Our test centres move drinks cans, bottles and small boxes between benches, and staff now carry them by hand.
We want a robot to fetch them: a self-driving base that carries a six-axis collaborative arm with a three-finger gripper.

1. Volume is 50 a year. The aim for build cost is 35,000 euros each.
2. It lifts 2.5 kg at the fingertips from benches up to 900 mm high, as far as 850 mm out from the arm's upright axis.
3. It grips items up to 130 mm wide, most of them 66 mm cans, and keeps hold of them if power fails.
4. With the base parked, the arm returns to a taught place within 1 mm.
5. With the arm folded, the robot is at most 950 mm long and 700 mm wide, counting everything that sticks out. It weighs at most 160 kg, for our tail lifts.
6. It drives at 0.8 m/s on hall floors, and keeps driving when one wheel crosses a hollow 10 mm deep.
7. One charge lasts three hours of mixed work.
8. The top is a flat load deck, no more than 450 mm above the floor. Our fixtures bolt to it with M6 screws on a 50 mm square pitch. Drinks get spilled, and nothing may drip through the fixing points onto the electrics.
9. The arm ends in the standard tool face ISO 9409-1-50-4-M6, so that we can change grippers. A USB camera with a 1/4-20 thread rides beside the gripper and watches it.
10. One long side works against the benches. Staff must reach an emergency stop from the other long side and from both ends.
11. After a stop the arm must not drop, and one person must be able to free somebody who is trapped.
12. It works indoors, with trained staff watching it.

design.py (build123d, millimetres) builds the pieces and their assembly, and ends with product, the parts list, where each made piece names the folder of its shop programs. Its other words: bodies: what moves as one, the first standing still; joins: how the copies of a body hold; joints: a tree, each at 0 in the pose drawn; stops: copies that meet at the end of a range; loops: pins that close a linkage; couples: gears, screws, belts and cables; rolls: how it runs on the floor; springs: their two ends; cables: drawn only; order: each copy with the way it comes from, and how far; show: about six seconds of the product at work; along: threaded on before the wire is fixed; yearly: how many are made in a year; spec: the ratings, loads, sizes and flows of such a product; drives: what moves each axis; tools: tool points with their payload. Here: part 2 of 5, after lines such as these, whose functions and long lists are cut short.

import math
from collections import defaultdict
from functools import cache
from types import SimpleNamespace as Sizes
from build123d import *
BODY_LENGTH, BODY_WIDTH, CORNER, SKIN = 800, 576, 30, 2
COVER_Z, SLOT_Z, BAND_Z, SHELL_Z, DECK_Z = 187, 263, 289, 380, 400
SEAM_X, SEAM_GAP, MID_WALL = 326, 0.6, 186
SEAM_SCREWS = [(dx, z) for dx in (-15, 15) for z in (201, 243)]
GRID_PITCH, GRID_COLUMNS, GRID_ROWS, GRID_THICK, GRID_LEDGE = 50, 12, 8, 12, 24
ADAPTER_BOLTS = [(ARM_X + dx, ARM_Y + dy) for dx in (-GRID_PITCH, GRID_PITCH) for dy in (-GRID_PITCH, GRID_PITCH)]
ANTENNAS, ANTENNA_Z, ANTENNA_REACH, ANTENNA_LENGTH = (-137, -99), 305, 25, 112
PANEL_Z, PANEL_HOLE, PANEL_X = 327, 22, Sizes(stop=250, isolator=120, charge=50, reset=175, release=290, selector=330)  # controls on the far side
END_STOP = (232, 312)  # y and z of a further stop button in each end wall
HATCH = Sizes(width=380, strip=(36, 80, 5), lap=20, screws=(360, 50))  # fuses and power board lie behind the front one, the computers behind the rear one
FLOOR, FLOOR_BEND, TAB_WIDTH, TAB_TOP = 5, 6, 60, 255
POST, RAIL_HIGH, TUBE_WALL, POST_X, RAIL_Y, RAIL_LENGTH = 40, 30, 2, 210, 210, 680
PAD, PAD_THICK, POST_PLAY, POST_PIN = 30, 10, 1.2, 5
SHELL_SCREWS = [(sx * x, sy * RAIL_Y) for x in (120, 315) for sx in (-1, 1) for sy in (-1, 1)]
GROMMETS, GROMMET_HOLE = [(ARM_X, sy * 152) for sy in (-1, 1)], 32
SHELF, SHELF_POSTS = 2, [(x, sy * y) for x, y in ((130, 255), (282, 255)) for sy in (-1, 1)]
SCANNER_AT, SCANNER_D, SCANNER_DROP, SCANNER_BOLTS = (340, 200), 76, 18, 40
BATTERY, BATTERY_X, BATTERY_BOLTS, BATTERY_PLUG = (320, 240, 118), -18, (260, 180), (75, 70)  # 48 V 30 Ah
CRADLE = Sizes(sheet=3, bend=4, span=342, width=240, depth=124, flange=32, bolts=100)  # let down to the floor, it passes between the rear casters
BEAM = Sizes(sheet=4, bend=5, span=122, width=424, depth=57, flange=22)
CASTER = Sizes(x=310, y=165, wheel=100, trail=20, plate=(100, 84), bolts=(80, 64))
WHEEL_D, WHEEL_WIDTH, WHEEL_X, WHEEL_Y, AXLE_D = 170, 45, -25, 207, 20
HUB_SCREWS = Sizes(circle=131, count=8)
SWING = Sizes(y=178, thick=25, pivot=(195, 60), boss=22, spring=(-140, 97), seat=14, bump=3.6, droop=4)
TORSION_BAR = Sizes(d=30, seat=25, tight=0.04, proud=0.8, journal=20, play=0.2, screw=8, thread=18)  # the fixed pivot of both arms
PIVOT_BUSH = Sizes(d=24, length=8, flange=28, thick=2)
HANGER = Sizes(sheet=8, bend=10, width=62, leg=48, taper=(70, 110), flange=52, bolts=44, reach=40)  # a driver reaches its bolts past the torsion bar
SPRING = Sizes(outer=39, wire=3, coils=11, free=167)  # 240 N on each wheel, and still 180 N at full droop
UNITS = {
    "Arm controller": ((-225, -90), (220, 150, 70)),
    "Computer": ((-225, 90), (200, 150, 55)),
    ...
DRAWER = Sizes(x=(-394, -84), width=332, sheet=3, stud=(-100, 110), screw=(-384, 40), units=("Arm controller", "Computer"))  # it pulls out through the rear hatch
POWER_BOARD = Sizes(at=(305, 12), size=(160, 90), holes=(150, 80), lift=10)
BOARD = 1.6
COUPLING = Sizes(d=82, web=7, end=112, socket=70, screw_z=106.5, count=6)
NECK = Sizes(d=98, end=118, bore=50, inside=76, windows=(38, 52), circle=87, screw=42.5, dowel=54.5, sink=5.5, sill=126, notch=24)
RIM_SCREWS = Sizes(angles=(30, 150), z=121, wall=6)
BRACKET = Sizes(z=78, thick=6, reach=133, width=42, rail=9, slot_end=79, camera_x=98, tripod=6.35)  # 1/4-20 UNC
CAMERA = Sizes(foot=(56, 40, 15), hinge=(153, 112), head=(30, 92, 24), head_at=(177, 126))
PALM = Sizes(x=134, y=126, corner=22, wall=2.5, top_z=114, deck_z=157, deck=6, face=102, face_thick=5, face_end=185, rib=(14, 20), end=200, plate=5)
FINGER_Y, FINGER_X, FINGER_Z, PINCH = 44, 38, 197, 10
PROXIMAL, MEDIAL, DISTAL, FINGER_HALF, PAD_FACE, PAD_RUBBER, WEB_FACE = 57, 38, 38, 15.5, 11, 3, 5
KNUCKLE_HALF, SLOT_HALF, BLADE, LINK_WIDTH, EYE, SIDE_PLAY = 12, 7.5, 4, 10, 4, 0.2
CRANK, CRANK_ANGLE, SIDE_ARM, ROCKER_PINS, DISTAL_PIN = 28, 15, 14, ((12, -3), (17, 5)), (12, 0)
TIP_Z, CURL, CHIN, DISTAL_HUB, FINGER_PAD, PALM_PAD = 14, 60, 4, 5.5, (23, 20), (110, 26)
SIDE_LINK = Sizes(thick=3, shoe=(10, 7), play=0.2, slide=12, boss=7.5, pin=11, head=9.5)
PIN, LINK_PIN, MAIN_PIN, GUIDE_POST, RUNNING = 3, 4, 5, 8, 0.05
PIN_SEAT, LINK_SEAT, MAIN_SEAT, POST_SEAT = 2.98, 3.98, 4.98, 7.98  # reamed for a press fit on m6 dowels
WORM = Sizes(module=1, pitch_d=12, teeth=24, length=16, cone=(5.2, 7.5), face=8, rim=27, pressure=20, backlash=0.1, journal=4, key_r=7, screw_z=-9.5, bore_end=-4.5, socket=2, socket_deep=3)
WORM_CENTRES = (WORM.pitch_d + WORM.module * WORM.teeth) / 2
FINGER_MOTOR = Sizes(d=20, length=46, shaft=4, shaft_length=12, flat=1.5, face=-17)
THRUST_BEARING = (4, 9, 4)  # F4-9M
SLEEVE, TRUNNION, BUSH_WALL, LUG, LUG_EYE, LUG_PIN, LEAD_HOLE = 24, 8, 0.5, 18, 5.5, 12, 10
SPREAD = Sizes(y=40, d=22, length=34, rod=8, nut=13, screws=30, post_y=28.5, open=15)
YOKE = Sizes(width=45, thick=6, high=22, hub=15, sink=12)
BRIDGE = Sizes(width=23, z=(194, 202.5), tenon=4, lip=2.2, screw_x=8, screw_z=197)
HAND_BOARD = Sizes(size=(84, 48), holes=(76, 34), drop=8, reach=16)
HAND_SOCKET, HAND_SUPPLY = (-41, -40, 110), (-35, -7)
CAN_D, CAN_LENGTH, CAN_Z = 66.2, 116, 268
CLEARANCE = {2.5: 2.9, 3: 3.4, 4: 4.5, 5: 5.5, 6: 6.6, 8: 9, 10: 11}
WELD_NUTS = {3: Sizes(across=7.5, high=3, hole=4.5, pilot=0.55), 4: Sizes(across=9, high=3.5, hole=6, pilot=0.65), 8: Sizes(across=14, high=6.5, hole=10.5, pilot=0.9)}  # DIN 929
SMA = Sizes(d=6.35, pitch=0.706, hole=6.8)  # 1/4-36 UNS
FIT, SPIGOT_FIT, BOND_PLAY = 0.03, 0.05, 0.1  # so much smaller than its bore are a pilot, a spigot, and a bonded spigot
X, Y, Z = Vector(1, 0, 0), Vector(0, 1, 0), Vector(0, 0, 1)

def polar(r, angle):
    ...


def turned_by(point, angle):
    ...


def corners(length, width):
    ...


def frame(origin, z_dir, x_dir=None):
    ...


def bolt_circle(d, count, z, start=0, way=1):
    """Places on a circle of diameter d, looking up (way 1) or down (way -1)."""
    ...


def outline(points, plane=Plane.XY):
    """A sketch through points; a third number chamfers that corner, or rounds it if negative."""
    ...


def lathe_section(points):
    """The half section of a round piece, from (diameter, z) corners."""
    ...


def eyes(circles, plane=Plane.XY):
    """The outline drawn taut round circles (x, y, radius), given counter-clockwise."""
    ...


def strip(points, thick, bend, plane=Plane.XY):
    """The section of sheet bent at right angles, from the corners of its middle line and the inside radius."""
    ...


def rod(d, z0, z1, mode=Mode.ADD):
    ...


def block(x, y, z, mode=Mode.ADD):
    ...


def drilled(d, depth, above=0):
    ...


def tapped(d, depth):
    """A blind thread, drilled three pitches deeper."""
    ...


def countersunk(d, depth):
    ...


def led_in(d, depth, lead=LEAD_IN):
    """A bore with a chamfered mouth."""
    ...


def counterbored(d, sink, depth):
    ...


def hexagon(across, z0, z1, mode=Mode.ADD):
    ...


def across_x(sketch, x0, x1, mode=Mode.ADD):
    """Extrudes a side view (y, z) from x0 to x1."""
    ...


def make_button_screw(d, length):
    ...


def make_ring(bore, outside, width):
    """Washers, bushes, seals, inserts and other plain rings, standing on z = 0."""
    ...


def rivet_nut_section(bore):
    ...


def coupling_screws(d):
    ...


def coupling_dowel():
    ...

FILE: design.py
def make_tripod_screw():
    with BuildPart() as screw:
        revolve(lathe_section([(0, -12.7), (BRACKET.tripod, -12.7, 0.6), (BRACKET.tripod, 0), (11, 0), (11, 3.4, -2), (0, 3.4)]), Axis.Z)
        hexagon(4, 1, 4, Mode.SUBTRACT)
    return screw.part


def make_camera_clip():
    """The camera's foot with its tripod thread, and the arm that reaches round to its hinge."""
    (length, width, high), (hx, hz), b = CAMERA.foot, CAMERA.hinge, BRACKET
    end, under = b.reach + 0.5, b.z + b.thick + 0.5
    with BuildPart() as clip:
        block((end - length + 4, end + 4), (-width / 2, width / 2), (b.z - high, b.z))
        fillet(clip.edges().filter_by(Axis.X), 4)
        extrude(outline([(end, b.z - 6), (end + 7, b.z - 6, -3), (hx + 6, hz - 4), (hx - 2, hz + 8, -3), (hx - 22, hz + 14, -7), (hx - 40, hz + 4, -7), (b.camera_x + 9, under), (end, under)], Plane.XZ), width / 2 - 4, both=True)
        with Locations(frame((hx, 0, hz), Y)):
            rod(18, 4 - width / 2, width / 2 - 4)
            rod(18.4, -8, 8, Mode.SUBTRACT)
        block((hx, hx + 20), (-8, 8), (hz - 20, hz + 20), Mode.SUBTRACT)
        block((hx - 9, hx + 1), (-8, 8), (hz, hz + 20), Mode.SUBTRACT)  # the head's arm swings in here when it tilts toward the fingers
        with Locations(frame((hx, 0, hz), Y)):
            rod(6, -8, 8)
        with Locations((b.camera_x, 0, b.z)):
            drilled(b.tripod, high)
    return clip.part


def make_camera_tie():
    """Drawn round the camera's foot and the bracket."""
    b = BRACKET

    def girth(gap):
        half, top, low = b.width / 2 + gap, b.z - CAMERA.foot[2] - gap, b.z + b.thick + gap
        return outline([(-half, top, -4 - gap), (half, top, -4 - gap), (half, low), (-half, low)], Plane.YZ)

    start = b.camera_x + 6
    with BuildPart() as tie:
        across_x(girth(1), start, start + 2.5)
        block((start - 1, start + 3.5), (b.width / 2, b.width / 2 + 4), (b.z - 11, b.z - 6))
        across_x(girth(0), start - 1, start + 3.5, Mode.SUBTRACT)
    return tie.part


def make_camera_head():
    (width, length, high), (cx, cz), (hx, hz) = CAMERA.head, CAMERA.head_at, CAMERA.hinge
    with BuildPart() as head:
        with BuildSketch(Plane.YZ.offset(cx)):
            with Locations((0, cz)):
                RectangleRounded(length, high, 9)
        extrude(amount=width / 2, both=True)
        fillet(head.edges().group_by(Axis.X)[-1], 2)
        extrude(eyes([(hx, hz, 7), (cx - width / 2 + 5, cz - 3, 7)], Plane.XZ), 8, both=True)
        with Locations(frame((hx, 0, hz), Y)):
            rod(6, -8, 8, Mode.SUBTRACT)
        with Locations((cx, 0, cz + high / 2)):
            drilled(14, 1.5)
    return head.part


# ================================================================ palm
PALM_X, PALM_Y, DECK_TOP, AXLE_Z = PALM.x / 2, PALM.y / 2, PALM.deck_z + PALM.deck, FINGER_Z - WORM_CENTRES
PALM_INSIDE, FACE_Y = PALM_X - PALM.wall, PALM_Y - PALM.face_thick
FACE_SCREWS, PLATE_SCREWS = [(x, PALM.deck_z + PALM.deck / 2) for x in (-46, 0, 46)], corners(38, sum(PALM.rib))
BRIDGE_SCREWS = [(side * BRIDGE.screw_x, BRIDGE.screw_z) for side in (-1, 1)]
DECK_CORNER = [(PALM_INSIDE, 38), (PALM.face / 2, FACE_Y)]
SLEEVE_BORE, TRUNNION_BORE = SLEEVE + 2 * BUSH_WALL, TRUNNION + 2 * BUSH_WALL
LEAD_HOLES = [(FINGER_X / 2, 7), (-FINGER_X / 2, -7), (FINGER_X / 2, -7)]  # beside the motors of thumb, left and right finger
# Sections of the palm's shell: z, length, width, corner radius.
PALM_ROWS = [(PALM.top_z, 104, 104, 48), (124, 113, 110, 42), (138, 125, 118, 33), (150, 132, 124, 25), (PALM.deck_z, PALM.x, PALM.y, PALM.corner)]


def neck_screws():
    return corners(*polar(NECK.circle, NECK.screw))


def neck_dowels():
    return [polar(NECK.circle / 2, NECK.dowel + turn) for turn in (0, 180)]


def rim_screws(lift=0):
    """They hold the shell's rim to the neck, looking outward."""
    return [frame((*polar(NECK.d / 2 + lift, a), RIM_SCREWS.z), (*polar(1, a), 0)) for a in RIM_SCREWS.angles]


def make_neck():
    """A cup that reaches to the palm frame; the board and the spread actuator stand in its windows."""
    c, n, top = COUPLING, NECK, PALM.deck_z
    with BuildPart() as neck:
        add(neck_blank())
        for width, turn, sill in zip((*n.windows, n.notch), (0, 90, 90), (n.end, n.sill, n.end)):
            with Locations(Rot(0, 0, turn)):
                block((-width / 2, width / 2), (-n.d, n.d), (sill, top), Mode.SUBTRACT)
        with Locations(*rim_screws()):
            drilled(3, (n.d - n.inside) / 2 + 1)
        with Locations(*[frame((*p, c.end), -Z) for p in neck_screws()]):
            counterbored(4, n.sink, top - c.end)
        with Locations(*[(*p, top) for p in neck_dowels()]):
            drilled(4, 7)
        with Locations(coupling_dowel() * Rot(180, 0, 0)):
            drilled(3, n.end - c.end)
        with Locations(*coupling_screws(c.socket)):
            drilled(4, (c.socket - n.bore) / 2 + 1)
    return neck.part


def neck_blank():
    c, n = COUPLING, NECK
    with BuildPart() as cup:
        revolve(lathe_section([
            (n.bore, c.end - 10.5), (c.socket - SPIGOT_FIT, c.end - 10.5, 0.5), (c.socket - SPIGOT_FIT, c.end), (n.d, c.end, 0.5), (n.d, PALM.deck_z), (n.inside, PALM.deck_z), (n.inside, n.end), (n.bore, n.end)]), Axis.Z)
    return cup.part


def palm_body(wall=0):
    with BuildPart() as body:
        for z, length, width, corner in PALM_ROWS:
            with BuildSketch(Plane.XY.offset(z)):
                RectangleRounded(length - 2 * wall, width - 2 * wall, corner - wall)
        loft()
        extrude(body.faces().sort_by(Axis.Z)[-1], PALM.end + PALM.plate - PALM.deck_z, dir=Z)
    return body.part


def hand_socket():
    return frame(HAND_SOCKET, -Z)


def corner_screws(lift=0):
    """On the four cut corners of the palm frame, looking outward."""
    (ax, ay), (bx, by) = DECK_CORNER
    return [frame((sx * (ax + bx) / 2, sy * (ay + by) / 2, PALM.deck_z + PALM.deck / 2), (sx * (by - ay), sy * (ax - bx), 0)) * Pos(0, 0, lift) for sx in (-1, 1) for sy in (-1, 1)]


def make_palm_shell():
    rib, top = PALM.rib[1] + 0.3, PALM.end + PALM.plate
    with BuildPart() as shell:
        add(palm_body())
        add(palm_body(PALM.wall), mode=Mode.SUBTRACT)
        with Locations(hand_socket()):
            rod(20, -20, 0)
            rod(12, -24, 0, Mode.SUBTRACT)
        rod(NECK.d + 0.6, PALM.top_z - 10, PALM.deck_z, Mode.SUBTRACT)
        with BuildPart(mode=Mode.PRIVATE) as bosses:
            with Locations(*rim_screws()):
                rod(10, 0, 16)
            add(palm_body(1), mode=Mode.INTERSECT)
        add(bosses.part)
        block((-PALM.face / 2 - 0.3, PALM.face / 2 + 0.3), (-PALM.y, PALM.y), (PALM.deck_z - 0.3, top), Mode.SUBTRACT)
        for side in (-1, 1):
            across_x(outline([(side * rib, top), (side * (rib + 14), PALM.face_end), (side * PALM.y, PALM.face_end), (side * PALM.y, top)], Plane.YZ), -PALM.x, PALM.x, Mode.SUBTRACT)
        with Locations(*corner_screws()):
            rod(10, 0, 6)
        for screws, seat in ((corner_screws(), PALM.wall), (rim_screws(), RIM_SCREWS.wall)):
            with Locations(*screws):
                rod(CLEARANCE[3], 0, seat, Mode.SUBTRACT)
                rod(7, seat, 16, Mode.SUBTRACT)
    return shell.part


def actuator_screws():
    return [(side * SPREAD.screws / 2, SPREAD.y) for side in (-1, 1)]


def sleeve_mouths(side):
    return [frame((x, side * PALM.rib[1], AXLE_Z), Y * side) for x in ((-FINGER_X, FINGER_X) if side > 0 else (0,))]


def make_palm_frame():
    notch = (BRIDGE.width + RUNNING) / 2
    with BuildPart() as palm:
        deck = [(sx * x, sy * y) for sx, sy in ((1, 1), (-1, 1), (-1, -1), (1, -1)) for x, y in DECK_CORNER[::sx * sy]]
        extrude(outline(deck, Plane.XY.offset(PALM.deck_z)), PALM.deck, dir=Z)
        for side in (-1, 1):
            block((-PALM_INSIDE + 3, PALM_INSIDE - 3), [side * y for y in PALM.rib], (DECK_TOP, PALM.end))
        with Locations(*[frame((x, 0, AXLE_Z), Y) for x in (-FINGER_X, 0, FINGER_X)]):
            rod(SLEEVE_BORE, -PALM.rib[1], PALM.rib[1], Mode.SUBTRACT)
        with Locations(*sleeve_mouths(1), *sleeve_mouths(-1)):
            led_in(SLEEVE_BORE, 1, 0.4)
        with Locations(*[frame((x, -PALM.rib[1], AXLE_Z), -Y) for x in (-LUG, LUG)]):
            drilled(MAIN_PIN + RUNNING, PALM.rib[1] - PALM.rib[0])
        block((-notch, notch), PALM.rib, (PALM.end - BRIDGE.tenon, PALM.end), Mode.SUBTRACT)
        with Locations((0, SPREAD.post_y, DECK_TOP)):
            led_in(POST_SEAT, PALM.deck)
        with Locations(*[(*p, PALM.end) for p in PLATE_SCREWS]):
            tapped(3, 7)
        with Locations(*[(*p, DECK_TOP) for p in neck_screws()]):
            drilled(4, PALM.deck)
        with Locations(*[frame((*p, PALM.deck_z), -Z) for p in neck_dowels()]):
            led_in(4 + RUNNING, PALM.deck)
        with Locations(*[frame((*p, PALM.deck_z), -Z) for p in corners(*HAND_BOARD.holes)]):
            tapped(3, 6)
        with Locations(*[(*p, DECK_TOP) for p in actuator_screws()]):
            drilled(3, PALM.deck)
        with Locations((0, SPREAD.y, DECK_TOP)):
            drilled(SPREAD.rod + 1, PALM.deck)
        with Locations(*[(*p, DECK_TOP) for p in LEAD_HOLES]):
            drilled(LEAD_HOLE, PALM.deck)
        with Locations(*[frame((x, side * FACE_Y, z), Y * side) for side in (-1, 1) for x, z in FACE_SCREWS]):
            tapped(3, 7)
        with Locations(*corner_screws()):
            tapped(3, 7)
    return palm.part


def make_palm_face(fingers, tongue=False):
    """The plate that carries the outer pivots of the fingers at those x; it lies flat, its y along the tool axis."""
    with BuildPart() as face:
        with BuildSketch():
            with Locations((0, (PALM.deck_z + PALM.face_end) / 2)):
                RectangleRounded(PALM.face, PALM.face_end - PALM.deck_z, 2)
            if tongue:
                with Locations((0, (PALM.deck_z + PALM.end) / 2)):
                    RectangleRounded(BRIDGE.width, PALM.end - PALM.deck_z, 1)
        extrude(amount=PALM.face_thick)
        with Locations(*[(x, AXLE_Z, PALM.face_thick) for x in fingers]):
            led_in(TRUNNION_BORE, PALM.face_thick)
        with Locations(*[(*p, PALM.face_thick) for p in FACE_SCREWS + BRIDGE_SCREWS * tongue]):
            drilled(CLEARANCE[3], PALM.face_thick)
    return face.part


def bridge_screws(y):
    return [frame((x, y, z), Y) for x, z in BRIDGE_SCREWS]


def make_guide_bridge():
    """It lies between the paired fingers, from a notch in the rib to the pair face, and holds the far end of the yoke's guide post."""
    (low, top), (inner, outer) = BRIDGE.z, PALM.rib
    tenon, lip = PALM.end - BRIDGE.tenon, top - BRIDGE.lip
    with BuildPart() as bridge:
        across_x(outline([
            (inner, tenon), (outer + SIDE_PLAY, tenon), (outer + SIDE_PLAY, low), (FACE_Y, low), (FACE_Y, lip), (PALM_Y, lip),
            (PALM_Y, top), (outer + 1.5, top), (outer + 1.5, PALM.end), (inner, PALM.end)], Plane.YZ), -BRIDGE.width / 2, BRIDGE.width / 2)
        chamfer(bridge.edges().filter_by(Axis.Z).group_by(Axis.Y)[0], 0.5)
        with Locations((0, SPREAD.post_y, top)):
            led_in(GUIDE_POST + FIT, top - low)
        with Locations(*bridge_screws(FACE_Y)):
            tapped(3, 7)
    return bridge.part


def make_palm_plate():
    with BuildPart() as plate:
        with BuildSketch():
            RectangleRounded(2 * PALM_INSIDE - 0.6, 2 * PALM.rib[1] + 2, 2)
        extrude(amount=PALM.plate)
        with Locations(*[(*p, PALM.plate) for p in PLATE_SCREWS]):
            countersunk(3, PALM.plate)
    return plate.part


def make_pad(length, width):
    with BuildPart() as pad:
        with BuildSketch():
            RectangleRounded(length, width, 2)
        extrude(amount=PAD_RUBBER)
    return pad.part


def make_hand_board():
    with BuildPart() as board:
        with BuildSketch():
            RectangleRounded(*HAND_BOARD.size, 3)
            with Locations(*corners(*HAND_BOARD.holes)):
                Circle(1.6, mode=Mode.SUBTRACT)
            with Locations(*[(x, -y) for x, y in LEAD_HOLES]):
                Circle(LEAD_HOLE / 2, mode=Mode.SUBTRACT)  # the motors' plugs pass here
        extrude(amount=BOARD)
    return board.part


def make_hand_socket():
    """M12 socket with the loom's plug on it."""
    with BuildPart() as socket:
        revolve(lathe_section([(0, -16), (11.9, -16), (11.9, 0), (16, 0), (16, 14, 1), (14, 14), (12, 34), (15, 34), (15, 40, 1), (10, 40), (9, 46), (0, 46)]), Axis.Z)
        with BuildSketch():
            RectangleRounded(17, 17, 3, rotation=45)
        extrude(amount=10)
    return socket.part


# ================================================================ fingers
# A finger's y points outward, its z toward the tip; each piece lies about its first pivot.
WHEEL_R = WORM.module * WORM.teeth / 2
CHEEK = (KNUCKLE_HALF + SIDE_PLAY, FINGER_HALF)
WEB = (-PAD_FACE + PAD_RUBBER, -WEB_FACE)
CRANK_PIN, KEY_PIN = polar(CRANK, CRANK_ANGLE), polar(WORM.key_r, CRANK_ANGLE)
SLEEVE_END, LUG_Y = PALM.rib[0] - FINGER_Y, (PALM.rib[1] - FINGER_Y + SIDE_PLAY, PALM.rib[1] - FINGER_Y + LUG_PIN / 2)
WORM_HALF, WORM_HUB = WORM.length / 2, WORM.pitch_d - 2.5 * WORM.module - 0.5
WORM_START = FINGER_MOTOR.face + RUNNING + THRUST_BEARING[2]  # the grip pushes the worm onto a thrust bearing on the motor's case
WORM_END, WORM_JOURNAL = PALM_Y - FINGER_Y - 1, WORM.journal - 0.04
SPREAD_PIN_Z = AXLE_Z - LUG * math.sin(math.radians(PINCH))
YOKE_Y, YOKE_TOP = FINGER_Y + LUG_Y[1] + 0.3, DECK_TOP + 0.5


def side_holes(holes, flank):
    """Holes across a finger, (y, z, diameter), with a lead-in at the flank from which the pins go in."""
    for y, z, d in holes:
        with Locations(frame((flank, y, z), X)):
            led_in(d, flank + FINGER_HALF + 1)


def link_seat():
    """A boss carries the side link's pin right up to the link; the other cheek takes the springs' anchor."""
    with Locations(frame((0, SIDE_ARM, 0), X)):
        rod(SIDE_LINK.boss, KNUCKLE_HALF, FINGER_HALF)
        drilled(PIN_SEAT, KNUCKLE_HALF)
        with Locations((0, 0, FINGER_HALF)):
            led_in(LINK_SEAT, FINGER_HALF)


def make_knuckle():
    """Carries a finger's worm, wheel and motor, and turns about the worm's axis to spread the fingers."""
    low, outer, motor = -WORM_CENTRES - SLEEVE / 2, FACE_Y - FINGER_Y - SIDE_PLAY, FINGER_MOTOR.face
    with BuildPart() as knuckle:
        across_x(outline([(LUG_Y[0], low), (outer, low), (outer, -7, -4), (SIDE_ARM + EYE, -EYE, -3), (SIDE_ARM + EYE, EYE, -3.9), (4, 6, -5), (-6, 6, -5), (-9, -6, -4), (LUG_Y[0], -6)], Plane.YZ), -KNUCKLE_HALF, KNUCKLE_HALF)
        extrude(Pos(0, LUG_Y[0], 0) * eyes([(-LUG, -WORM_CENTRES, LUG_EYE), (LUG, -WORM_CENTRES, LUG_EYE)], Plane.XZ), LUG_Y[1] - LUG_Y[0], dir=Y)
        with Locations(frame((0, 0, -WORM_CENTRES), Y)):
            add(revolve(lathe_section([(0, SLEEVE_END), (SLEEVE - 0.06, SLEEVE_END, 0.6), (SLEEVE - 0.06, LUG_Y[0]), (0, LUG_Y[0])]), Axis.Z, mode=Mode.PRIVATE))
            add(revolve(lathe_section([(0, outer), (TRUNNION - 0.06, outer), (TRUNNION - 0.06, PALM_Y - FINGER_Y, 0.6), (0, PALM_Y - FINGER_Y)]), Axis.Z, mode=Mode.PRIVATE))
            with Locations(frame((0, 0, SLEEVE_END), -Z)):
                led_in(FINGER_MOTOR.d, motor - SLEEVE_END, 0.5)
            rod(2 * SLOT_HALF, motor, WORM_HALF + 0.2, Mode.SUBTRACT)
            rod(WORM.journal, WORM_HALF, PALM_Y, Mode.SUBTRACT)
        with BuildSketch(Plane.XY.offset(-WORM_CENTRES + 4)):
            with Locations((0, 6)):
                RectangleRounded(2 * SLOT_HALF, 40, 3.5)
        extrude(amount=30, mode=Mode.SUBTRACT)
        side_holes([(0, 0, MAIN_PIN + RUNNING)], KNUCKLE_HALF)
        link_seat()
        with Locations(*[frame((x, LUG_Y[1], -WORM_CENTRES), Y) for x in (-LUG, LUG)]):
            drilled(MAIN_SEAT, LUG_Y[1] - LUG_Y[0])
    return knuckle.part


def worm_groove():
    """Half widths of the worm's groove at its root and at its crest."""
    m, slope = WORM.module, math.tan(math.radians(WORM.pressure))
    half = math.pi * m / 4 + WORM.backlash / 2
    return half - 1.25 * m * slope, half + m * slope


def worm_blank(stock=0):
    """Its ends are coned, so that the thread runs out without a feather edge; stock: what the journal has to spare before it is ground."""
    journal = WORM_JOURNAL + 2 * stock
    hub, crest, (half, foot), start, end = WORM_HUB, WORM.pitch_d + 2 * WORM.module, WORM.cone, WORM_START, WORM_END
    with BuildPart() as blank:
        revolve(lathe_section([
            (0, WORM.bore_end), (FINGER_MOTOR.shaft, WORM.bore_end), (FINGER_MOTOR.shaft, start), (hub, start), (hub, -foot), (crest, -half), (crest, half),
            (hub, foot), (hub, WORM_HALF), (journal, WORM_HALF), (journal, end, 0.3), (0, end)]), Axis.Z)
    return blank.part


def worm_screw():
    return frame((WORM_HUB / 2, 0, WORM.screw_z), X)


def make_worm():
    m, lead, (root, crest) = WORM.module, math.pi * WORM.module, worm_groove()
    r0, r1 = WORM.pitch_d / 2 - 1.25 * m, WORM.pitch_d / 2 + m
    with BuildPart() as worm:
        add(worm_blank())
        flank = (crest - root) / (r1 - r0)
        turn = sweep(outline([(r0, -root), (r1 + 0.3, -crest - 0.3 * flank), (r1 + 0.3, crest + 0.3 * flank), (r0, root)], Plane.XZ), Edge.make_helix(lead, lead, r0), is_frenet=True, mode=Mode.PRIVATE)
        for k in range(-3, 3):
            add(Pos(0, 0, k * lead) * turn, mode=Mode.SUBTRACT)
        with Locations(worm_screw()):
            drilled(3, WORM_HUB / 2)
        # A key in the outer end winds the finger open when there is no power
        rod(WORM.socket + 0.1, WORM_END - WORM.socket_deep - 2, WORM_END, Mode.SUBTRACT)
        hexagon(WORM.socket, WORM_END - WORM.socket_deep, WORM_END, Mode.SUBTRACT)
    return worm.part


def wheel_flank(side, z, depth):
    """Where a flank of the worm's thread touches the wheel, z off the wheel's middle and so deep past the pitch line."""
    m, slope, high = WORM.module, math.tan(math.radians(WORM.pressure)), WORM.pitch_d / 2 + depth
    r = math.hypot(high, z)
    flank = side * (math.pi * m / 4 + WORM.backlash / 2 - (r - WORM.pitch_d / 2) * slope) + m / 2 * math.atan2(z, high)
    contact = depth / (side * slope * high / r + m / 2 * z / r ** 2)
    return turned_by((contact, depth - WHEEL_R), math.degrees((flank - contact) / WHEEL_R))


def wheel_gap():
    """The gap that the worm rolls out of the wheel's rim on the side of -y; its root is round."""
    m, r = WORM.module, WORM.pitch_d / 2
    with BuildPart() as gap:
        for z in ((WORM.face + 0.4) * k / 6 for k in range(-3, 4)):
            foot, root = (math.sqrt((r + deep * m) ** 2 - z ** 2) - r for deep in (0.85, 1.3))
            depths = [foot - (foot + 1.3 * m) * k / 4 for k in range(5)]
            with BuildSketch(Plane.XY.offset(z)):
                with BuildLine():
                    left, right = [[wheel_flank(side, z, depth) for depth in depths] for side in (-1, 1)]
                    Spline(*left[::-1])
                    ThreePointArc(left[0], (m / 2 * math.atan2(z, r + root), root - WHEEL_R), right[0])
                    Spline(*right)
                    Line(right[-1], left[-1])
                make_face()
        loft()
    return gap.part


def wheel_blank():
    """Its throat wraps the worm."""
    with BuildPart() as blank:
        add(Pos(0, 0, -WORM.face / 2) * make_ring(MAIN_PIN + RUNNING, WORM.rim, WORM.face))
        Torus(WORM_CENTRES, WORM.pitch_d / 2 - WORM.module, mode=Mode.SUBTRACT)
    return blank.part


def make_worm_wheel():
    """Throated, so that each tooth bears on the worm along a line; a tooth stands on x."""
    gap = wheel_gap()
    with BuildPart() as wheel:
        add(wheel_blank())
        with PolarLocations(0, WORM.teeth, 180 / WORM.teeth):
            add(gap, mode=Mode.SUBTRACT)
        with Locations(KEY_PIN):
            rod(PIN_SEAT, -WORM.face, WORM.face, Mode.SUBTRACT)
    return wheel.part


def make_crank():
    """Straddles the worm wheel, to which a dowel keys it."""
    half, gap = SLOT_HALF - SIDE_PLAY, WORM.face / 2 + 0.1
    with BuildPart() as crank:
        across_x(eyes([(0, 0, 5), (CRANK, 0, EYE)], Plane.YZ), -half, half)
        extrude(Pos(0, 0, -6) * outline([(-gap, -4.2), (-gap - 1.8, -6), (gap + 1.8, -6), (gap, -4.2), (gap, WORM.rim / 2 + 2, -2.5), (-gap, WORM.rim / 2 + 2, -2.5)]), 12, dir=Z, mode=Mode.SUBTRACT)
        for side in (-1, 1):
            extrude(Pos(0, 0, -6) * outline([(side * BLADE / 2, WHEEL_R + 7, -3), (side * 9, WHEEL_R + 3), (side * 9, CRANK + 5), (side * BLADE / 2, CRANK + 5)]), 12, dir=Z, mode=Mode.SUBTRACT)
        side_holes([(0, 0, MAIN_PIN + RUNNING), (WORM.key_r, 0, PIN_SEAT), (CRANK, 0, PIN + RUNNING)], half)
    return crank.part

def make_proximal_phalanx():
    with BuildPart() as phalanx:
        across_x(outline([(-6, -6, -5.5), (6, -6, -5.5), (6, 5, -6), (4.5, 10, -6), (4.5, PROXIMAL + 5, -4.4), (WEB[0], PROXIMAL + 5, -7), (WEB[0], 14, -6), (-6, 6, -6)], Plane.YZ), -FINGER_HALF, FINGER_HALF)
        block((-CHEEK[0], CHEEK[0]), (WEB[1], 10), (-10, PROXIMAL + 10), Mode.SUBTRACT)
        for z in ((-10, 17), (PROXIMAL - 13, PROXIMAL + 10)):
            block((-CHEEK[0], CHEEK[0]), (-10, 10), z, Mode.SUBTRACT)
        side_holes([(0, 0, MAIN_SEAT), (0, PROXIMAL, PIN_SEAT)], FINGER_HALF)
    return phalanx.part


def make_medial_phalanx():
    gap = SLOT_HALF + 1
    with BuildPart() as phalanx:
        across_x(outline([(-4.5, -4.5, -4.4), (SIDE_ARM + EYE, -EYE, -3.9), (SIDE_ARM + EYE, EYE, -3.9), (4.5, 9, -4), (4.5, MEDIAL + 4.5, -4.4), (-4.5, MEDIAL + 4.5, -4.4),
                          (WEB[0], MEDIAL - CHIN), (WEB[0], 9, -4), (-4.5, 3, -4)], Plane.YZ), -KNUCKLE_HALF, KNUCKLE_HALF)
        block((-gap, gap), (WEB[1], 20), (-10, MEDIAL + 10), Mode.SUBTRACT)
        for end, z in ((-10, 9), (MEDIAL + 10, MEDIAL - CHIN)):
            extrude(outline([(-gap, end), (gap, end), (gap, z, -2.6), (-gap, z, -2.6)], Plane.XZ), 10, both=True, mode=Mode.SUBTRACT)
        side_holes([(0, 0, PIN + RUNNING), (0, MEDIAL, PIN_SEAT)], KNUCKLE_HALF)
        link_seat()
    return phalanx.part


def tip_screws():
    return [(side * 7.5, 1.5) for side in (-1, 1)]


def make_distal_phalanx():
    """Its tail lies on the medial phalanx when straight, and its chin when curled."""
    chin = [turned_by((y, -CHIN), -CURL) for y in WEB]
    half = SLOT_HALF + 1 - SIDE_PLAY
    with BuildPart() as phalanx:
        across_x(outline([(WEB[1], -11), (-1, -11, -1.5), (3, -4, -3), (DISTAL_PIN[0] + EYE, -EYE, -3.9), (DISTAL_PIN[0] + EYE, EYE, -3.9), (9, 7.5), (WEB[0], 7.5), chin[0], chin[1], (WEB[1], -0.7)], Plane.YZ), -BLADE / 2, BLADE / 2)
        with Locations(frame((0, 0, 0), X)):
            rod(DISTAL_HUB, -half, half)
        block((-14, 14), (WEB[0], 9), (7.5, TIP_Z))
        side_holes([(0, 0, PIN + RUNNING)], half)
        side_holes([(*DISTAL_PIN, PIN + RUNNING)], BLADE / 2)
        with Locations(*[(*p, TIP_Z) for p in tip_screws()]):
            drilled(3, TIP_Z - 7.5)
    return phalanx.part


def make_fingertip():
    with BuildPart() as tip:
        across_x(outline([(WEB[0], TIP_Z), (9, TIP_Z), (9, TIP_Z + 4, -2), (-3, DISTAL, -2), (WEB[0], DISTAL)], Plane.YZ), -14, 14)
        extrude(outline([(-14, TIP_Z), (14, TIP_Z), (14, TIP_Z + 4), (10, DISTAL, -2), (-10, DISTAL, -2), (-14, TIP_Z + 4)], Plane.XZ), 10, both=True, mode=Mode.INTERSECT)
        with Locations(*[(*p, DISTAL) for p in tip_screws()]):
            counterbored(3, DISTAL - TIP_Z - 4, DISTAL - TIP_Z)
    return tip.part


def make_push_link(length, slot):
    """Forked at both ends, with flared mouths; it lies along z."""
    gap = BLADE / 2 + 0.1
    with BuildPart() as link:
        across_x(outline([(-EYE, -EYE, -3.9), (EYE, -EYE, -3.9), (EYE, length + EYE, -3.9), (-EYE, length + EYE, -3.9)], Plane.YZ), -LINK_WIDTH / 2, LINK_WIDTH / 2)
        for end, way, deep in ((0, 1, slot[0]), (length, -1, slot[1])):
            extrude(outline([(-gap, end - way * 3.3), (-gap - 1.7, end - way * 5), (gap + 1.7, end - way * 5), (gap, end - way * 3.3), (gap, end + way * deep, -1.6), (-gap, end + way * deep, -1.6)], Plane.XZ), 6, both=True, mode=Mode.SUBTRACT)
        side_holes([(0, 0, PIN_SEAT), (0, length, PIN_SEAT)], LINK_WIDTH / 2)
    return link.part


LOWER_LINK = (CRANK_PIN, (ROCKER_PINS[0][0], PROXIMAL + ROCKER_PINS[0][1]))
UPPER_LINK = ((ROCKER_PINS[1][0], PROXIMAL + ROCKER_PINS[1][1]), (DISTAL_PIN[0], PROXIMAL + MEDIAL + DISTAL_PIN[1]))


def make_lower_link():
    return make_push_link(math.dist(*LOWER_LINK), (14, 17))


def make_upper_link():
    return make_push_link(math.dist(*UPPER_LINK), (7.5, 21.5))


def make_rocker():
    with BuildPart() as rocker:
        extrude(eyes([(0, 0, EYE), *[(*p, EYE) for p in ROCKER_PINS]]), BLADE, dir=Z)
        with Locations(*[(*p, BLADE) for p in ((0, 0), *ROCKER_PINS)]):
            drilled(PIN + RUNNING, BLADE)
    return rocker.part


def make_side_link():
    """With its shoe at the near end of the slot it makes the parallelogram that keeps the pads parallel; the shoe slides out as the knee folds."""
    s = SIDE_LINK
    with BuildPart() as link:
        with BuildSketch():
            add(eyes([(0, 0, EYE), (0, PROXIMAL, EYE)]))
            with Locations((0, PROXIMAL + s.slide / 2)):
                SlotOverall(s.shoe[0] + s.slide + 5, s.shoe[1] + 5, rotation=90)
                SlotOverall(s.shoe[0] + s.slide, s.shoe[1] + s.play, rotation=90, mode=Mode.SUBTRACT)
        extrude(amount=s.thick)
        with Locations((0, 0, s.thick)):
            led_in(LINK_PIN + 2 * RUNNING, s.thick)
    return link.part


def make_link_shoe():
    s = SIDE_LINK
    with BuildPart() as shoe:
        with BuildSketch():
            SlotOverall(*s.shoe, rotation=90)
        extrude(amount=s.thick)
        with Locations((0, 0, s.thick)):
            led_in(LINK_PIN + 2 * RUNNING, s.thick)
    return shoe.part


def make_headed_pin(d, head):
    """The head stands on z = 0."""
    s = SIDE_LINK
    with BuildPart() as pin:
        revolve(lathe_section([(0, -s.pin), (d + 0.01, -s.pin, 0.3), (d + 0.01, 0), (head, 0), (head, 1.2), (0, 1.2)]), Axis.Z)
    return pin.part


def make_shoulder_pin():
    """The side link's pin: the 600 N of a stalled pinch bend it with 160 MPa. Its head laps both rails of the link's slot."""
    return make_headed_pin(LINK_PIN, SIDE_LINK.head)


def make_anchor_pin():
    """The springs' hooks lie under its head."""
    return make_headed_pin(PIN, SIDE_LINK.boss)


def make_spring_pin():
    """The finger spring's hook lies in its neck."""
    with BuildPart() as pin:
        revolve(lathe_section([(0, 0), (PIN + 0.01, 0, 0.3), (PIN + 0.01, 17), (2, 17), (2, 21), (PIN + 0.01, 21), (PIN + 0.01, 22, 0.3), (0, 22)]), Axis.Z)
    return pin.part


def make_finger_motor():
    with BuildPart() as motor:
        rod(FINGER_MOTOR.d - 0.04, -FINGER_MOTOR.length, 0)
        drilled(FINGER_MOTOR.shaft + 0.1, 6)
    return motor.part


def make_finger_motor_shaft():
    with BuildPart() as shaft:
        rod(FINGER_MOTOR.shaft - 0.02, -6, FINGER_MOTOR.shaft_length)
        block((FINGER_MOTOR.flat, 3), (-3, 3), (THRUST_BEARING[2] + 0.5, FINGER_MOTOR.shaft_length), Mode.SUBTRACT)
    return shaft.part


def make_yoke():
    """It slides on a greased post, in line with the two forks that take the pins of the paired knuckles."""
    k, end = YOKE, YOKE_TOP + YOKE.high
    half = [(k.hub / 2, SPREAD.post_y - k.hub / 2, -2), (k.hub / 2, YOKE_Y, -3.2), (k.width / 2, YOKE_Y), (k.width / 2, YOKE_Y + k.thick), (k.hub / 2, YOKE_Y + k.thick, -4), (k.hub / 2, SPREAD.y + k.hub / 2, -5)]
    with BuildPart() as yoke:
        extrude(outline(half + [(-x, *rest) for x, *rest in reversed(half)], Plane.XY.offset(YOKE_TOP)), k.high, dir=Z)
        with BuildSketch(Plane.XZ.offset(-YOKE_Y)):
            with Locations(*[(side * k.width / 2, SPREAD_PIN_Z) for side in (-1, 1)]):
                SlotOverall(11, MAIN_PIN + 2 * RUNNING)
        extrude(amount=k.thick, dir=Y, mode=Mode.SUBTRACT)
        with Locations((0, SPREAD.post_y, end)):
            led_in(GUIDE_POST + RUNNING, k.high)
        with Locations((0, SPREAD.y, end)):
            counterbored(4, k.sink, k.high)
    return yoke.part


SPREAD_TRAVEL = LUG * (math.sin(math.radians(PINCH)) + math.sin(math.radians(SPREAD.open)))
SPREAD_NUT_Z, SPREAD_PARALLEL = PALM.deck_z - 4 - SPREAD_TRAVEL, round(AXLE_Z - SPREAD_PIN_Z, 1)


def make_spread_actuator():
    with BuildPart() as case:
        rod(SPREAD.d, PALM.deck_z - SPREAD.length, PALM.deck_z)
        extrude(eyes([(x, 0, 3.5) for x, _ in actuator_screws()], Plane.XY.offset(PALM.deck_z - 3)), 3, dir=Z)
        rod(SPREAD.nut, SPREAD_NUT_Z - 4, PALM.deck_z - 4, Mode.SUBTRACT)
        rod(SPREAD.rod + 0.06, SPREAD_NUT_Z, PALM.deck_z, Mode.SUBTRACT)
        with Locations(*[(x, 0, PALM.deck_z) for x, _ in actuator_screws()]):
            drilled(CLEARANCE[3], 3)
    return case.part


def make_spread_rod():
    with BuildPart() as ram:
        rod(SPREAD.rod, SPREAD_NUT_Z, YOKE_TOP)
        rod(SPREAD.nut - 0.1, SPREAD_NUT_Z - 4, SPREAD_NUT_Z)
        with Locations((0, 0, YOKE_TOP)):
            drilled(4, 12)
    return ram.part


def make_can():
    r, top = CAN_D, CAN_LENGTH
    with BuildPart() as can:
        revolve(lathe_section([(0, 3), (r - 17, 3), (r - 15, 0), (r - 12, 0), (r - 12, 4), (r, 14, -6), (r, top - 6, -4), (r - 16, top), (r - 20, top), (r - 40, top - 8), (0, top - 9)]), Axis.Z)
        add(Pos(0, 0, 2.4) * make_ring(r - 26, r - 23, 0.6))  # the lid's bead
        with BuildSketch(Plane.XY.offset(2)):  # its pull tab
            with Locations((-6, 0)):
                SlotOverall(24, 14)
            with Locations((-11, 0)):
                Circle(4.5, mode=Mode.SUBTRACT)
        extrude(amount=1)
    return can.part


# ================================================================ base: chassis
FLOOR_TOP, TRAY_TOP, RAIL_TOP = COVER_Z + FLOOR, BAND_Z + SKIN, SHELL_Z - SKIN
RAIL_Z, GRID_Z, INSIDE_Y = RAIL_TOP - RAIL_HIGH, DECK_Z - GRID_THICK, BODY_WIDTH / 2 - SKIN
POSTS = corners(2 * POST_X, 2 * RAIL_Y)
CROSS_RAILS = sorted({x for x, _ in ADAPTER_BOLTS})
CRADLE_BOLTS = [(BATTERY_X + sx * (CRADLE.span / 2 + CRADLE.flange - 12), y) for sx in (-1, 1) for y in (-CRADLE.bolts, 0, CRADLE.bolts)]
BAR_STEP, BAR_END = SWING.y - PIVOT_BUSH.thick - TORSION_BAR.play, SWING.y + SWING.thick + PIVOT_BUSH.thick + TORSION_BAR.play  # a swing arm runs between them
HANGER_Y = BAR_STEP - TORSION_BAR.proud  # the face that looks at the swing arm
BAR_SHOULDER = HANGER_Y - HANGER.sheet
HANGER_BOLTS = [(SWING.pivot[0] + dx, sy * (HANGER_Y - HANGER.reach)) for sy in (-1, 1) for dx in (-HANGER.bolts / 2, HANGER.bolts / 2)]
SWING_MID = SWING.y + SWING.thick / 2
FLOOR_BOLTS = CRADLE_BOLTS + HANGER_BOLTS + [(SWING.spring[0], side * SWING_MID) for side in (-1, 1)]
SCANNER_FEET = [(SCANNER_AT[0], SCANNER_AT[1] + side * 59) for side in (-1, 1)]
TRAY_UNITS = [name for name in UNITS if name not in DRAWER.units]
DRAWER_STUDS, DRAWER_SCREWS = ([(x, side * y) for side in (-1, 1)] for x, y in (DRAWER.stud, DRAWER.screw))


def unit_screws(name):
    (x, y), _ = UNITS[name]
    return [(x + dx, y + dy) for dx, dy in unit_holes(name)]


def unit_holes(name):
    length, width, _ = UNITS[name][1]
    if name in DRAWER.units:
        return corners(length - 30, width - 30)
    return corners(length - 20, width + 12) if length > 120 else [(0, side * (width / 2 + 6)) for side in (-1, 1)]


def tray_nuts():
    return [p for name in TRAY_UNITS for p in unit_screws(name)] + DRAWER_STUDS + DRAWER_SCREWS


def post_windows():
    """Each takes a tube at the top of its tolerance; its two inner edges place the post."""
    with Locations(*corners(2 * POST_X + POST_PLAY, 2 * RAIL_Y + POST_PLAY)):
        RectangleRounded(POST + POST_PLAY, POST + POST_PLAY, 2 * TUBE_WALL - 1, mode=Mode.SUBTRACT)


def power_board_holes():
    return [(POWER_BOARD.at[0] + x, POWER_BOARD.at[1] + y) for x, y in corners(*POWER_BOARD.holes)]


def shelf_posts():
    return [(side * x, y) for side in (-1, 1) for x, y in SHELF_POSTS]


def floor_outline():
    """The floor in plan, with a relief for each of the four tabs that carry the covers."""
    root = INSIDE_Y - FLOOR - FLOOR_BEND
    with BuildSketch() as plan:
        RectangleRounded(BODY_LENGTH - 10, BODY_WIDTH - 10, CORNER - 5)
        with Locations(*corners(2 * SEAM_X, 2 * root + 20)):
            RectangleRounded(TAB_WIDTH + 12, 32, 2.5, mode=Mode.SUBTRACT)
        with Locations(*corners(2 * SEAM_X, 2 * root - 8)):
            Rectangle(TAB_WIDTH, 8)
        with Locations(*GROMMETS):
            Circle(GROMMET_HOLE / 2, mode=Mode.SUBTRACT)
        with Locations((BATTERY_X, 0)):
            RectangleRounded(BATTERY[0] - 30, BATTERY[1] - 40, 20, mode=Mode.SUBTRACT)
        post_windows()
        with Locations(*shelf_posts()):
            Circle(CLEARANCE[5] / 2, mode=Mode.SUBTRACT)
        with Locations(*FLOOR_BOLTS):
            Circle(WELD_NUTS[8].hole / 2, mode=Mode.SUBTRACT)
    return plan.sketch


def seam_screws():
    """On the outside of the covers, looking out."""
    return [frame((sx * SEAM_X + dx, sy * BODY_WIDTH / 2, z), Y * sy) for sx in (-1, 1) for sy in (-1, 1) for dx, z in SEAM_SCREWS]


def make_floor_plate():
    root, mid = INSIDE_Y - FLOOR - FLOOR_BEND - 1, COVER_Z + FLOOR / 2
    with BuildPart() as floor:
        extrude(Pos(0, 0, COVER_Z) * floor_outline(), FLOOR, dir=Z)
        for x, side in corners(2 * SEAM_X, 2):
            across_x(strip([(side * root, mid), (side * (INSIDE_Y - FLOOR / 2), mid), (side * (INSIDE_Y - FLOOR / 2), TAB_TOP)], FLOOR, FLOOR_BEND, Plane.YZ), x - TAB_WIDTH / 2, x + TAB_WIDTH / 2)
        with Locations(*seam_screws()):
            drilled(5, SKIN + FLOOR + 1)
    return floor.part


def hat(sizes, top):
    """The middle line of a top-hat section that hangs under the face at top."""
    half, high, low = (sizes.span - sizes.sheet) / 2, top - sizes.sheet / 2, top - sizes.depth + sizes.sheet / 2
    return [(-sizes.span / 2 - sizes.flange, high), (-half, high), (-half, low), (half, low), (half, high), (sizes.span / 2 + sizes.flange, high)]


def caster_bolts():
    return [(dx, side * CASTER.y + dy) for side in (-1, 1) for dx, dy in corners(*CASTER.bolts)]


def make_caster_beam():
    with BuildPart() as beam:
        extrude(strip(hat(BEAM, 0), BEAM.sheet, BEAM.bend, Plane.XZ), BEAM.width / 2, both=True)
        with Locations(*[(*p, BEAM.sheet - BEAM.depth) for p in caster_bolts()]):
            drilled(WELD_NUTS[8].hole, BEAM.sheet)
    return beam.part


def make_battery_cradle():
    with BuildPart() as cradle:
        extrude(strip(hat(CRADLE, 0), CRADLE.sheet, CRADLE.bend, Plane.XZ), CRADLE.width / 2, both=True)
        with Locations(*[(x - BATTERY_X, y) for x, y in CRADLE_BOLTS]):
            drilled(CLEARANCE[8], CRADLE.sheet)
        with Locations(*[(*p, CRADLE.sheet - CRADLE.depth) for p in corners(*BATTERY_BOLTS)]):
            drilled(CLEARANCE[6], CRADLE.sheet)
    return cradle.part


def tube_section(width, high, plane):
    with BuildSketch(plane) as section:
        RectangleRounded(width, high, 2 * TUBE_WALL)
        RectangleRounded(width - 2 * TUBE_WALL, high - 2 * TUBE_WALL, TUBE_WALL, mode=Mode.SUBTRACT)
    return section.sketch


def post_pin():
    """The tray lies on this pin while it is welded."""
    return frame((0, POST / 2, BAND_Z - COVER_Z - POST_PIN / 2), Y)


def make_post():
    """It stands in a window of the floor plate, flush with the underside, and is open there."""
    with BuildPart() as post:
        extrude(tube_section(POST, POST, Plane.XY), RAIL_Z - COVER_Z)
        with Locations(post_pin()):
            drilled(POST_PIN, POST)
    return post.part


def make_long_rail():
    with BuildPart() as rail:
        extrude(tube_section(POST, RAIL_HIGH, Plane.YZ), RAIL_LENGTH / 2, both=True)
        with Locations(*[(x, 0, RAIL_HIGH / 2) for x, y in SHELL_SCREWS if y > 0]):
            add(revolve(rivet_nut_section(0), Axis.Z, mode=Mode.PRIVATE), mode=Mode.SUBTRACT)
    return rail.part


def make_cross_rail():
    with BuildPart() as rail:
        extrude(tube_section(POST, RAIL_HIGH, Plane.YZ), RAIL_Y - POST / 2, both=True)
        with Locations(frame((0, 0, -RAIL_HIGH / 2), -Z)):
            drilled(5, TUBE_WALL + 1)  # vent
    return rail.part


def make_deck_pad():
    """Faced, drilled and tapped on the welded chassis, all ten in one set-up."""
    with BuildPart() as pad:
        with BuildSketch():
            RectangleRounded(PAD + 20, PAD - 4, 3)
        extrude(amount=PAD_THICK)
        rod(8, 0, PAD_THICK, Mode.SUBTRACT)
    return pad.part


def make_electronics_tray():
    with BuildPart() as tray:
        with BuildSketch():
            RectangleRounded(BODY_LENGTH - 6, BODY_WIDTH - 6, CORNER - 3)
            post_windows()
            with Locations(*GROMMETS):
                Circle(GROMMET_HOLE / 2, mode=Mode.SUBTRACT)
        extrude(amount=SKIN)
        with Locations(*[(*p, SKIN) for p in tray_nuts()]):
            drilled(WELD_NUTS[4].hole, SKIN)
        with Locations(*[(*p, SKIN) for p in power_board_holes()]):
            drilled(WELD_NUTS[3].hole, SKIN)
    return tray.part


def drawer_holes():
    return [frame((*p, 0), -Z) for name in DRAWER.units for p in unit_screws(name)]


def make_drawer():
    """Carries the two computers; its forks slide under two studs, and two screws just behind the hatch hold it."""
    (back, front), neck = DRAWER.x, 3.3
    with BuildPart() as drawer:
        with BuildSketch():
            with Locations(((back + front) / 2, 0)):
                RectangleRounded(front - back, DRAWER.width, 8)
            for x, y in DRAWER_STUDS:
                add(outline([(x - neck, y - neck, -3), (front - 8, y - neck), (front, y - 2 * neck), (front, y + 2 * neck), (front - 8, y + neck), (x - neck, y + neck, -3)]), mode=Mode.SUBTRACT)
            with Locations(*DRAWER_SCREWS):
                Circle(CLEARANCE[4] / 2, mode=Mode.SUBTRACT)
            with Locations((back + 20, 0)):
                RectangleRounded(20, 50, 8, mode=Mode.SUBTRACT)  # finger hole
        extrude(amount=DRAWER.sheet)
        with Locations(*drawer_holes()):
            countersunk(3, DRAWER.sheet)
    return drawer.part


def make_drawer_stud():
    """Its shoulder stands on z = 0."""
    high = DRAWER.sheet + 0.2
    with BuildPart() as stud:
        revolve(lathe_section([(0, -6), (4, -6, 0.4), (4, 0), (6, 0), (6, high), (12, high, 0.8), (12, high + 3, 0.4), (0, high + 3)]), Axis.Z)
        hexagon(3, high + 0.5, high + 3, Mode.SUBTRACT)
    return stud.part


def make_scanner_shelf():
    """Closes the scanner's slot from below, at one end of the base."""
    inner = MID_WALL / 2
    with BuildPart() as shelf:
        with BuildSketch():
            RectangleRounded(BODY_LENGTH - 5, BODY_WIDTH - 5, CORNER - 2.5)
            with Locations((inner - BODY_LENGTH / 2, 0)):
                Rectangle(BODY_LENGTH, BODY_LENGTH, mode=Mode.SUBTRACT)
            with Locations(*[(POST_X + POST / 2 + 2 - 100, side * RAIL_Y) for side in (-1, 1)]):
                RectangleRounded(200, POST + 4, 4, mode=Mode.SUBTRACT)
            with Locations(SCANNER_AT):
                Circle(SCANNER_D / 2 + 1, mode=Mode.SUBTRACT)
        extrude(amount=SHELF)
        with Locations(*[(*p, SHELF) for p in SHELF_POSTS]):
            drilled(CLEARANCE[5], SHELF)
        with Locations(*[(*p, SHELF) for p in SCANNER_FEET]):
            drilled(WELD_NUTS[4].hole, SHELF)
    return shelf.part


SCANNER_HAT = Sizes(sheet=2, bend=2, span=SCANNER_D + 14, width=54, depth=SCANNER_DROP + 2, flange=21)


def make_scanner_bracket():
    s = SCANNER_HAT
    with BuildPart() as bracket:
        extrude(strip(hat(s, 0), s.sheet, s.bend, Plane.XZ), s.width / 2, both=True)
        with Locations(*[(y - SCANNER_AT[1], 0) for _, y in SCANNER_FEET]):
            drilled(CLEARANCE[4], s.sheet)
        with Locations(*[(*p, s.sheet - s.depth) for p in corners(SCANNER_BOLTS, SCANNER_BOLTS - 4)]):
            drilled(CLEARANCE[3], s.sheet)
    return bracket.part


# ================================================================ base: running gear
AXLE, AXLE_TOP = (WHEEL_X, WHEEL_D / 2), 27
GUIDE = Sizes(neck=12, d=26, head=32, head_high=6, washer=(30, 2.5), buffer=6)
SEAT = Sizes(d=42, flange=3, spigot=5, bore=19.5, hole=22)
SEAT_UNDER, SPRING_Z, SPRING_ARM = SWING.spring[1] - SWING.seat, SWING.spring[1] + SEAT.flange, SWING.pivot[0] - SWING.spring[0]


def stop_height(z, angle):
    """Where the rim of a buffer meets the face at z, when the arm has turned up by that angle."""
    return SWING.pivot[1] + (z - SWING.pivot[1]) / math.cos(math.radians(angle)) + (SPRING_ARM + GUIDE.d / 2) * math.tan(math.radians(angle))


BUMP_Z, DROOP_Z = stop_height(SPRING_Z + SEAT.spigot, SWING.bump), stop_height(SEAT_UNDER, -SWING.droop)
GUIDE_Z = DROOP_Z - GUIDE.buffer


def hanger_line():
    h = HANGER
    return [(h.sheet / 2, SWING.pivot[1] - COVER_Z - SWING.boss), (h.sheet / 2, -h.sheet / 2), (h.flange, -h.sheet / 2)]


def hanger_bore():
    return frame((0, HANGER.sheet, SWING.pivot[1] - COVER_Z), Y)


def hanger_reliefs():
    """What is cut off its two edges to clear the casters: height above its lower end, and distance from its middle."""
    h = HANGER
    return [[(0, side * h.leg / 2), (h.taper[0], side * h.leg / 2), (h.taper[1], side * h.width / 2), (0, side * h.width / 2)] for side in (-1, 1)]


def hanger_bolts():
    return [Pos(side * HANGER.bolts / 2, HANGER.reach) for side in (-1, 1)]


def make_hanger():
    """Carries one end of the torsion bar; the face that looks at the swing arm is at y = 0."""
    h = HANGER
    with BuildPart() as hanger:
        across_x(strip(hanger_line(), h.sheet, h.bend, Plane.YZ), -h.width / 2, h.width / 2)
        for relief in hanger_reliefs():
            extrude(outline([(x, hanger_line()[0][1] + z) for z, x in relief], Plane.XZ), h.sheet, both=True, mode=Mode.SUBTRACT)
        with Locations(*hanger_bolts()):
            drilled(CLEARANCE[8], h.sheet)
        with Locations(hanger_bore()):
            led_in(TORSION_BAR.seat, h.sheet, 0.5)
    return hanger.part


def make_swing_arm():
    """Lies flat: x along the base, y the height above the floor."""
    (px, py), (ax, ay), (sx, sy), t, r = SWING.pivot, AXLE, SWING.spring, SWING.thick, SWING.boss
    with BuildPart() as arm:
        extrude(Pos(0, 0, -t / 2) * outline([
            (px + r, py - r, -15), (px + r, py + r, -15), (px - r, py + r, -30), (ax + 20, ay + AXLE_TOP, -30), (ax - 20, ay + AXLE_TOP, -30), (sx + 40, sy, -20), (sx - 22, sy, -4),
            (sx - 22, SEAT_UNDER, -4), (sx + 30, SEAT_UNDER, -20), (ax - 20, ay - 24, -30), (px - r, py - r, -30)]), t, dir=Z)
        for side in (-1, 1):
            for at, d in ((SWING.pivot, PIVOT_BUSH.d), (AXLE, AXLE_D)):
                with Locations(frame((*at, side * t / 2), Z * side)):
                    led_in(d, t, 0.5)
        with Locations(frame((sx, sy, 0), Y)):
            drilled(SEAT.hole, SWING.seat)
        with Locations(frame((ax, ay + AXLE_TOP, 0), Y)):
            drilled(8, AXLE_TOP)
    return arm.part


def bar_ends():
    return [frame((0, 0, side * BAR_END), Z * side) for side in (-1, 1)]


def make_torsion_bar():
    """Pressed into both hangers. The swing arms turn freely on its journals, so it passes no torque from one to the other."""
    b = TORSION_BAR
    seat, journal = b.seat + b.tight, b.journal - 0.04
    with BuildPart() as bar:
        half = [(b.d, BAR_SHOULDER), (seat, BAR_SHOULDER), (seat, BAR_STEP, 0.5), (journal, BAR_STEP), (journal, BAR_END, 1), (0, BAR_END)]
        revolve(lathe_section([(d, -z, *edge) for d, z, *edge in reversed(half)] + half), Axis.Z)
        with Locations(*bar_ends()):
            tapped(b.screw, b.thread)
    return bar.part


def make_spring_guide():
    """Its head centres the spring; a rubber buffer under its shoulder and one on its washer end the travel."""
    g, shoulder = GUIDE, BUMP_Z + GUIDE.buffer
    with BuildPart() as guide:
        revolve(lathe_section([
            (8.5, GUIDE_Z), (g.neck, GUIDE_Z, 0.5), (g.neck, shoulder), (g.d, shoulder, 0.3), (g.d, COVER_Z - g.head_high), (g.head, COVER_Z - g.head_high, 0.5), (g.head, COVER_Z), (8.5, COVER_Z)]), Axis.Z)
    return guide.part


def make_spring_seat():
    """It lies on the swing arm at z = 0."""
    s, top = SEAT, SEAT.flange + SEAT.spigot
    with BuildPart() as seat:
        revolve(lathe_section([(s.bore, -4), (s.hole - 0.1, -4, 0.3), (s.hole - 0.1, 0), (s.d, 0), (s.d, s.flange), (GUIDE.head, s.flange), (GUIDE.head, top, 0.5), (s.bore, top)]), Axis.Z)
    return seat.part


def make_wheel_spring():
    return make_ring(SPRING.outer - 2 * SPRING.wire, SPRING.outer, COVER_Z - SPRING_Z)


def make_hub_stator():
    """Axle and stator; z = 0 is the swing arm's outer face, and +z points out of the base."""
    with BuildPart() as axle:
        revolve(lathe_section([
            (8, -SWING.thick - 12), (16, -SWING.thick - 12, 0.8), (16, -SWING.thick + 1), (AXLE_D - FIT, -SWING.thick + 1, 0.5), (AXLE_D - FIT, 0), (25, 0), (25, 14), (124, 14), (124, 39), (25, 39), (25, 44), (0, 44), (0, 20), (8, 20)]), Axis.Z)
        block((AXLE_D / 2 - 1.5, AXLE_D), (-10, 10), (-SWING.thick + 1, -3), Mode.SUBTRACT)
    return axle.part


def make_hub_wheel():
    """With the screws of its cover."""
    inner, screw = WHEEL_Y - SWING.y - SWING.thick, make_button_screw(3, 4)
    outer = inner + WHEEL_WIDTH
    with BuildPart() as hub:
        revolve(lathe_section([
            (25.05, inner), (150, inner), (150, outer), (142, outer), (138, outer - 1.5), (116, outer - 1.5), (114, outer), (0, outer), (0, 44.2), (25.05, 44.2), (25.05, 39.5), (125, 39.5), (125, 13.5), (25.05, 13.5)]), Axis.Z)
        with Locations(*bolt_circle(HUB_SCREWS.circle, HUB_SCREWS.count, outer - 1.5)):
            add(screw)
    return hub.part


def make_tyre():
    inner = WHEEL_Y - SWING.y - SWING.thick
    with BuildPart() as tyre:
        revolve(lathe_section([(150, inner), (WHEEL_D, inner, -7), (WHEEL_D, inner + WHEEL_WIDTH, -7), (150, inner + WHEEL_WIDTH)]), Axis.Z)
    return tyre.part


CASTER_TOP = COVER_Z - BEAM.depth


def make_caster_plate():
    with BuildPart() as plate:
        with BuildSketch(Plane.XY.offset(CASTER_TOP - 4)):
            RectangleRounded(*CASTER.plate, 10)
            with Locations(*corners(*CASTER.bolts)):
                Circle(CLEARANCE[8] / 2, mode=Mode.SUBTRACT)
        extrude(amount=4)
        revolve(lathe_section([(0, CASTER_TOP - 19), (40, CASTER_TOP - 19), (40, CASTER_TOP - 14), (24, CASTER_TOP - 14), (24, CASTER_TOP - 4), (0, CASTER_TOP - 4)]), Axis.Z)
    return plate.part


def make_caster_fork():
    r = CASTER.wheel / 2
    with BuildPart() as fork:
        rod(66, CASTER_TOP - 24, CASTER_TOP - 4.05)
        extrude(outline([(-26, CASTER_TOP - 24), (26, CASTER_TOP - 24), (16 - CASTER.trail, r - 14, -12), (-16 - CASTER.trail, r - 14, -12)], Plane.XZ), 7, both=True)
        rod(40.1, CASTER_TOP - 19.05, CASTER_TOP - 13.95, Mode.SUBTRACT)
        rod(24.06, CASTER_TOP - 14, CASTER_TOP, Mode.SUBTRACT)
        with Locations(frame((-CASTER.trail, 0, r), Y)):
            rod(12.06, -8, 8, Mode.SUBTRACT)
    return fork.part


def make_caster_wheels():
    with BuildPart() as wheels:
        revolve(lathe_section([
            (0, -22), (70, -22), (74, -24), (CASTER.wheel, -24, -4), (CASTER.wheel, -8, -4), (24, -8), (24, -7.2), (12, -7.2), (12, 7.2), (24, 7.2), (24, 8),
            (CASTER.wheel, 8, -4), (CASTER.wheel, 24, -4), (74, 24), (70, 22), (0, 22)]), Axis.Z)
    return wheels.part


# ================================================================ base: covers and deck
def band_line(length, width, gap=0):
    """The middle line of the half of a rounded wall that lies toward -y; gap: between it and the other half."""
    x, y = (length - SKIN) / 2, (width - SKIN) / 2
    return [(-x, -gap / 2), (-x, -y), (x, -y), (x, -gap / 2)]


SHELL_LINE = band_line(BODY_LENGTH, BODY_WIDTH, HATCH.width)
HATCH_AT = frame((BODY_LENGTH / 2 - SKIN, 0, (BAND_Z + RAIL_TOP) / 2), X, Y)
STRIP_X = HATCH.width / 2 - HATCH.lap + HATCH.strip[0] / 2


def cover_line():
    x, y, seam = (BODY_LENGTH - SKIN) / 2, (BODY_WIDTH - SKIN) / 2, SEAM_X + SEAM_GAP / 2
    return [(-seam, y), (-x, y), (-x, -y), (-seam, -y)]


def wall(line, z0, z1):
    extrude(strip(line, SKIN, CORNER - SKIN, Plane.XY.offset(z0)), z1 - z0, dir=Z)


def antenna_places():
    return [frame((-BODY_LENGTH / 2, y, ANTENNA_Z), -X, Z) for y in ANTENNAS]


def end_stops():
    return [frame((side * BODY_LENGTH / 2, *END_STOP), X * side, Z) for side in (-1, 1)]


def make_near_band():
    with BuildPart() as band:
        wall(SHELL_LINE, BAND_Z, RAIL_TOP)
    return band.part


def make_far_band():
    with BuildPart() as band:
        wall(SHELL_LINE, BAND_Z, RAIL_TOP)
        with Locations(*[frame((-x, -BODY_WIDTH / 2, PANEL_Z), -Y) for x in vars(PANEL_X).values()], *[Rot(0, 0, 180) * at for at in end_stops()]):
            drilled(PANEL_HOLE + 0.3, SKIN)
    return band.part


def make_hatch(antennas=()):
    with BuildPart() as hatch:
        with BuildSketch():
            RectangleRounded(HATCH.width - 2 * SEAM_GAP, RAIL_TOP - BAND_Z - 2 * SEAM_GAP, 1)
            with Locations(*corners(*HATCH.screws)):
                Circle(CLEARANCE[5] / 2, mode=Mode.SUBTRACT)
        extrude(amount=SKIN)
        for y in antennas:
            with Locations((-y, ANTENNA_Z - HATCH_AT.position.Z, SKIN)):
                drilled(SMA.hole, SKIN)
    return hatch.part


def strip_holes():
    return [(x - STRIP_X, y, HATCH.strip[2]) for x, y in corners(*HATCH.screws) if x > 0]


def make_hatch_strip():
    """Welded behind the end of a band; the hatch is screwed to what stands out."""
    width, high, thick = HATCH.strip
    with BuildPart() as backing:
        with BuildSketch():
            RectangleRounded(width, high, 3)
        extrude(amount=thick)
        with Locations(*strip_holes()):
            drilled(5, thick)
    return backing.part
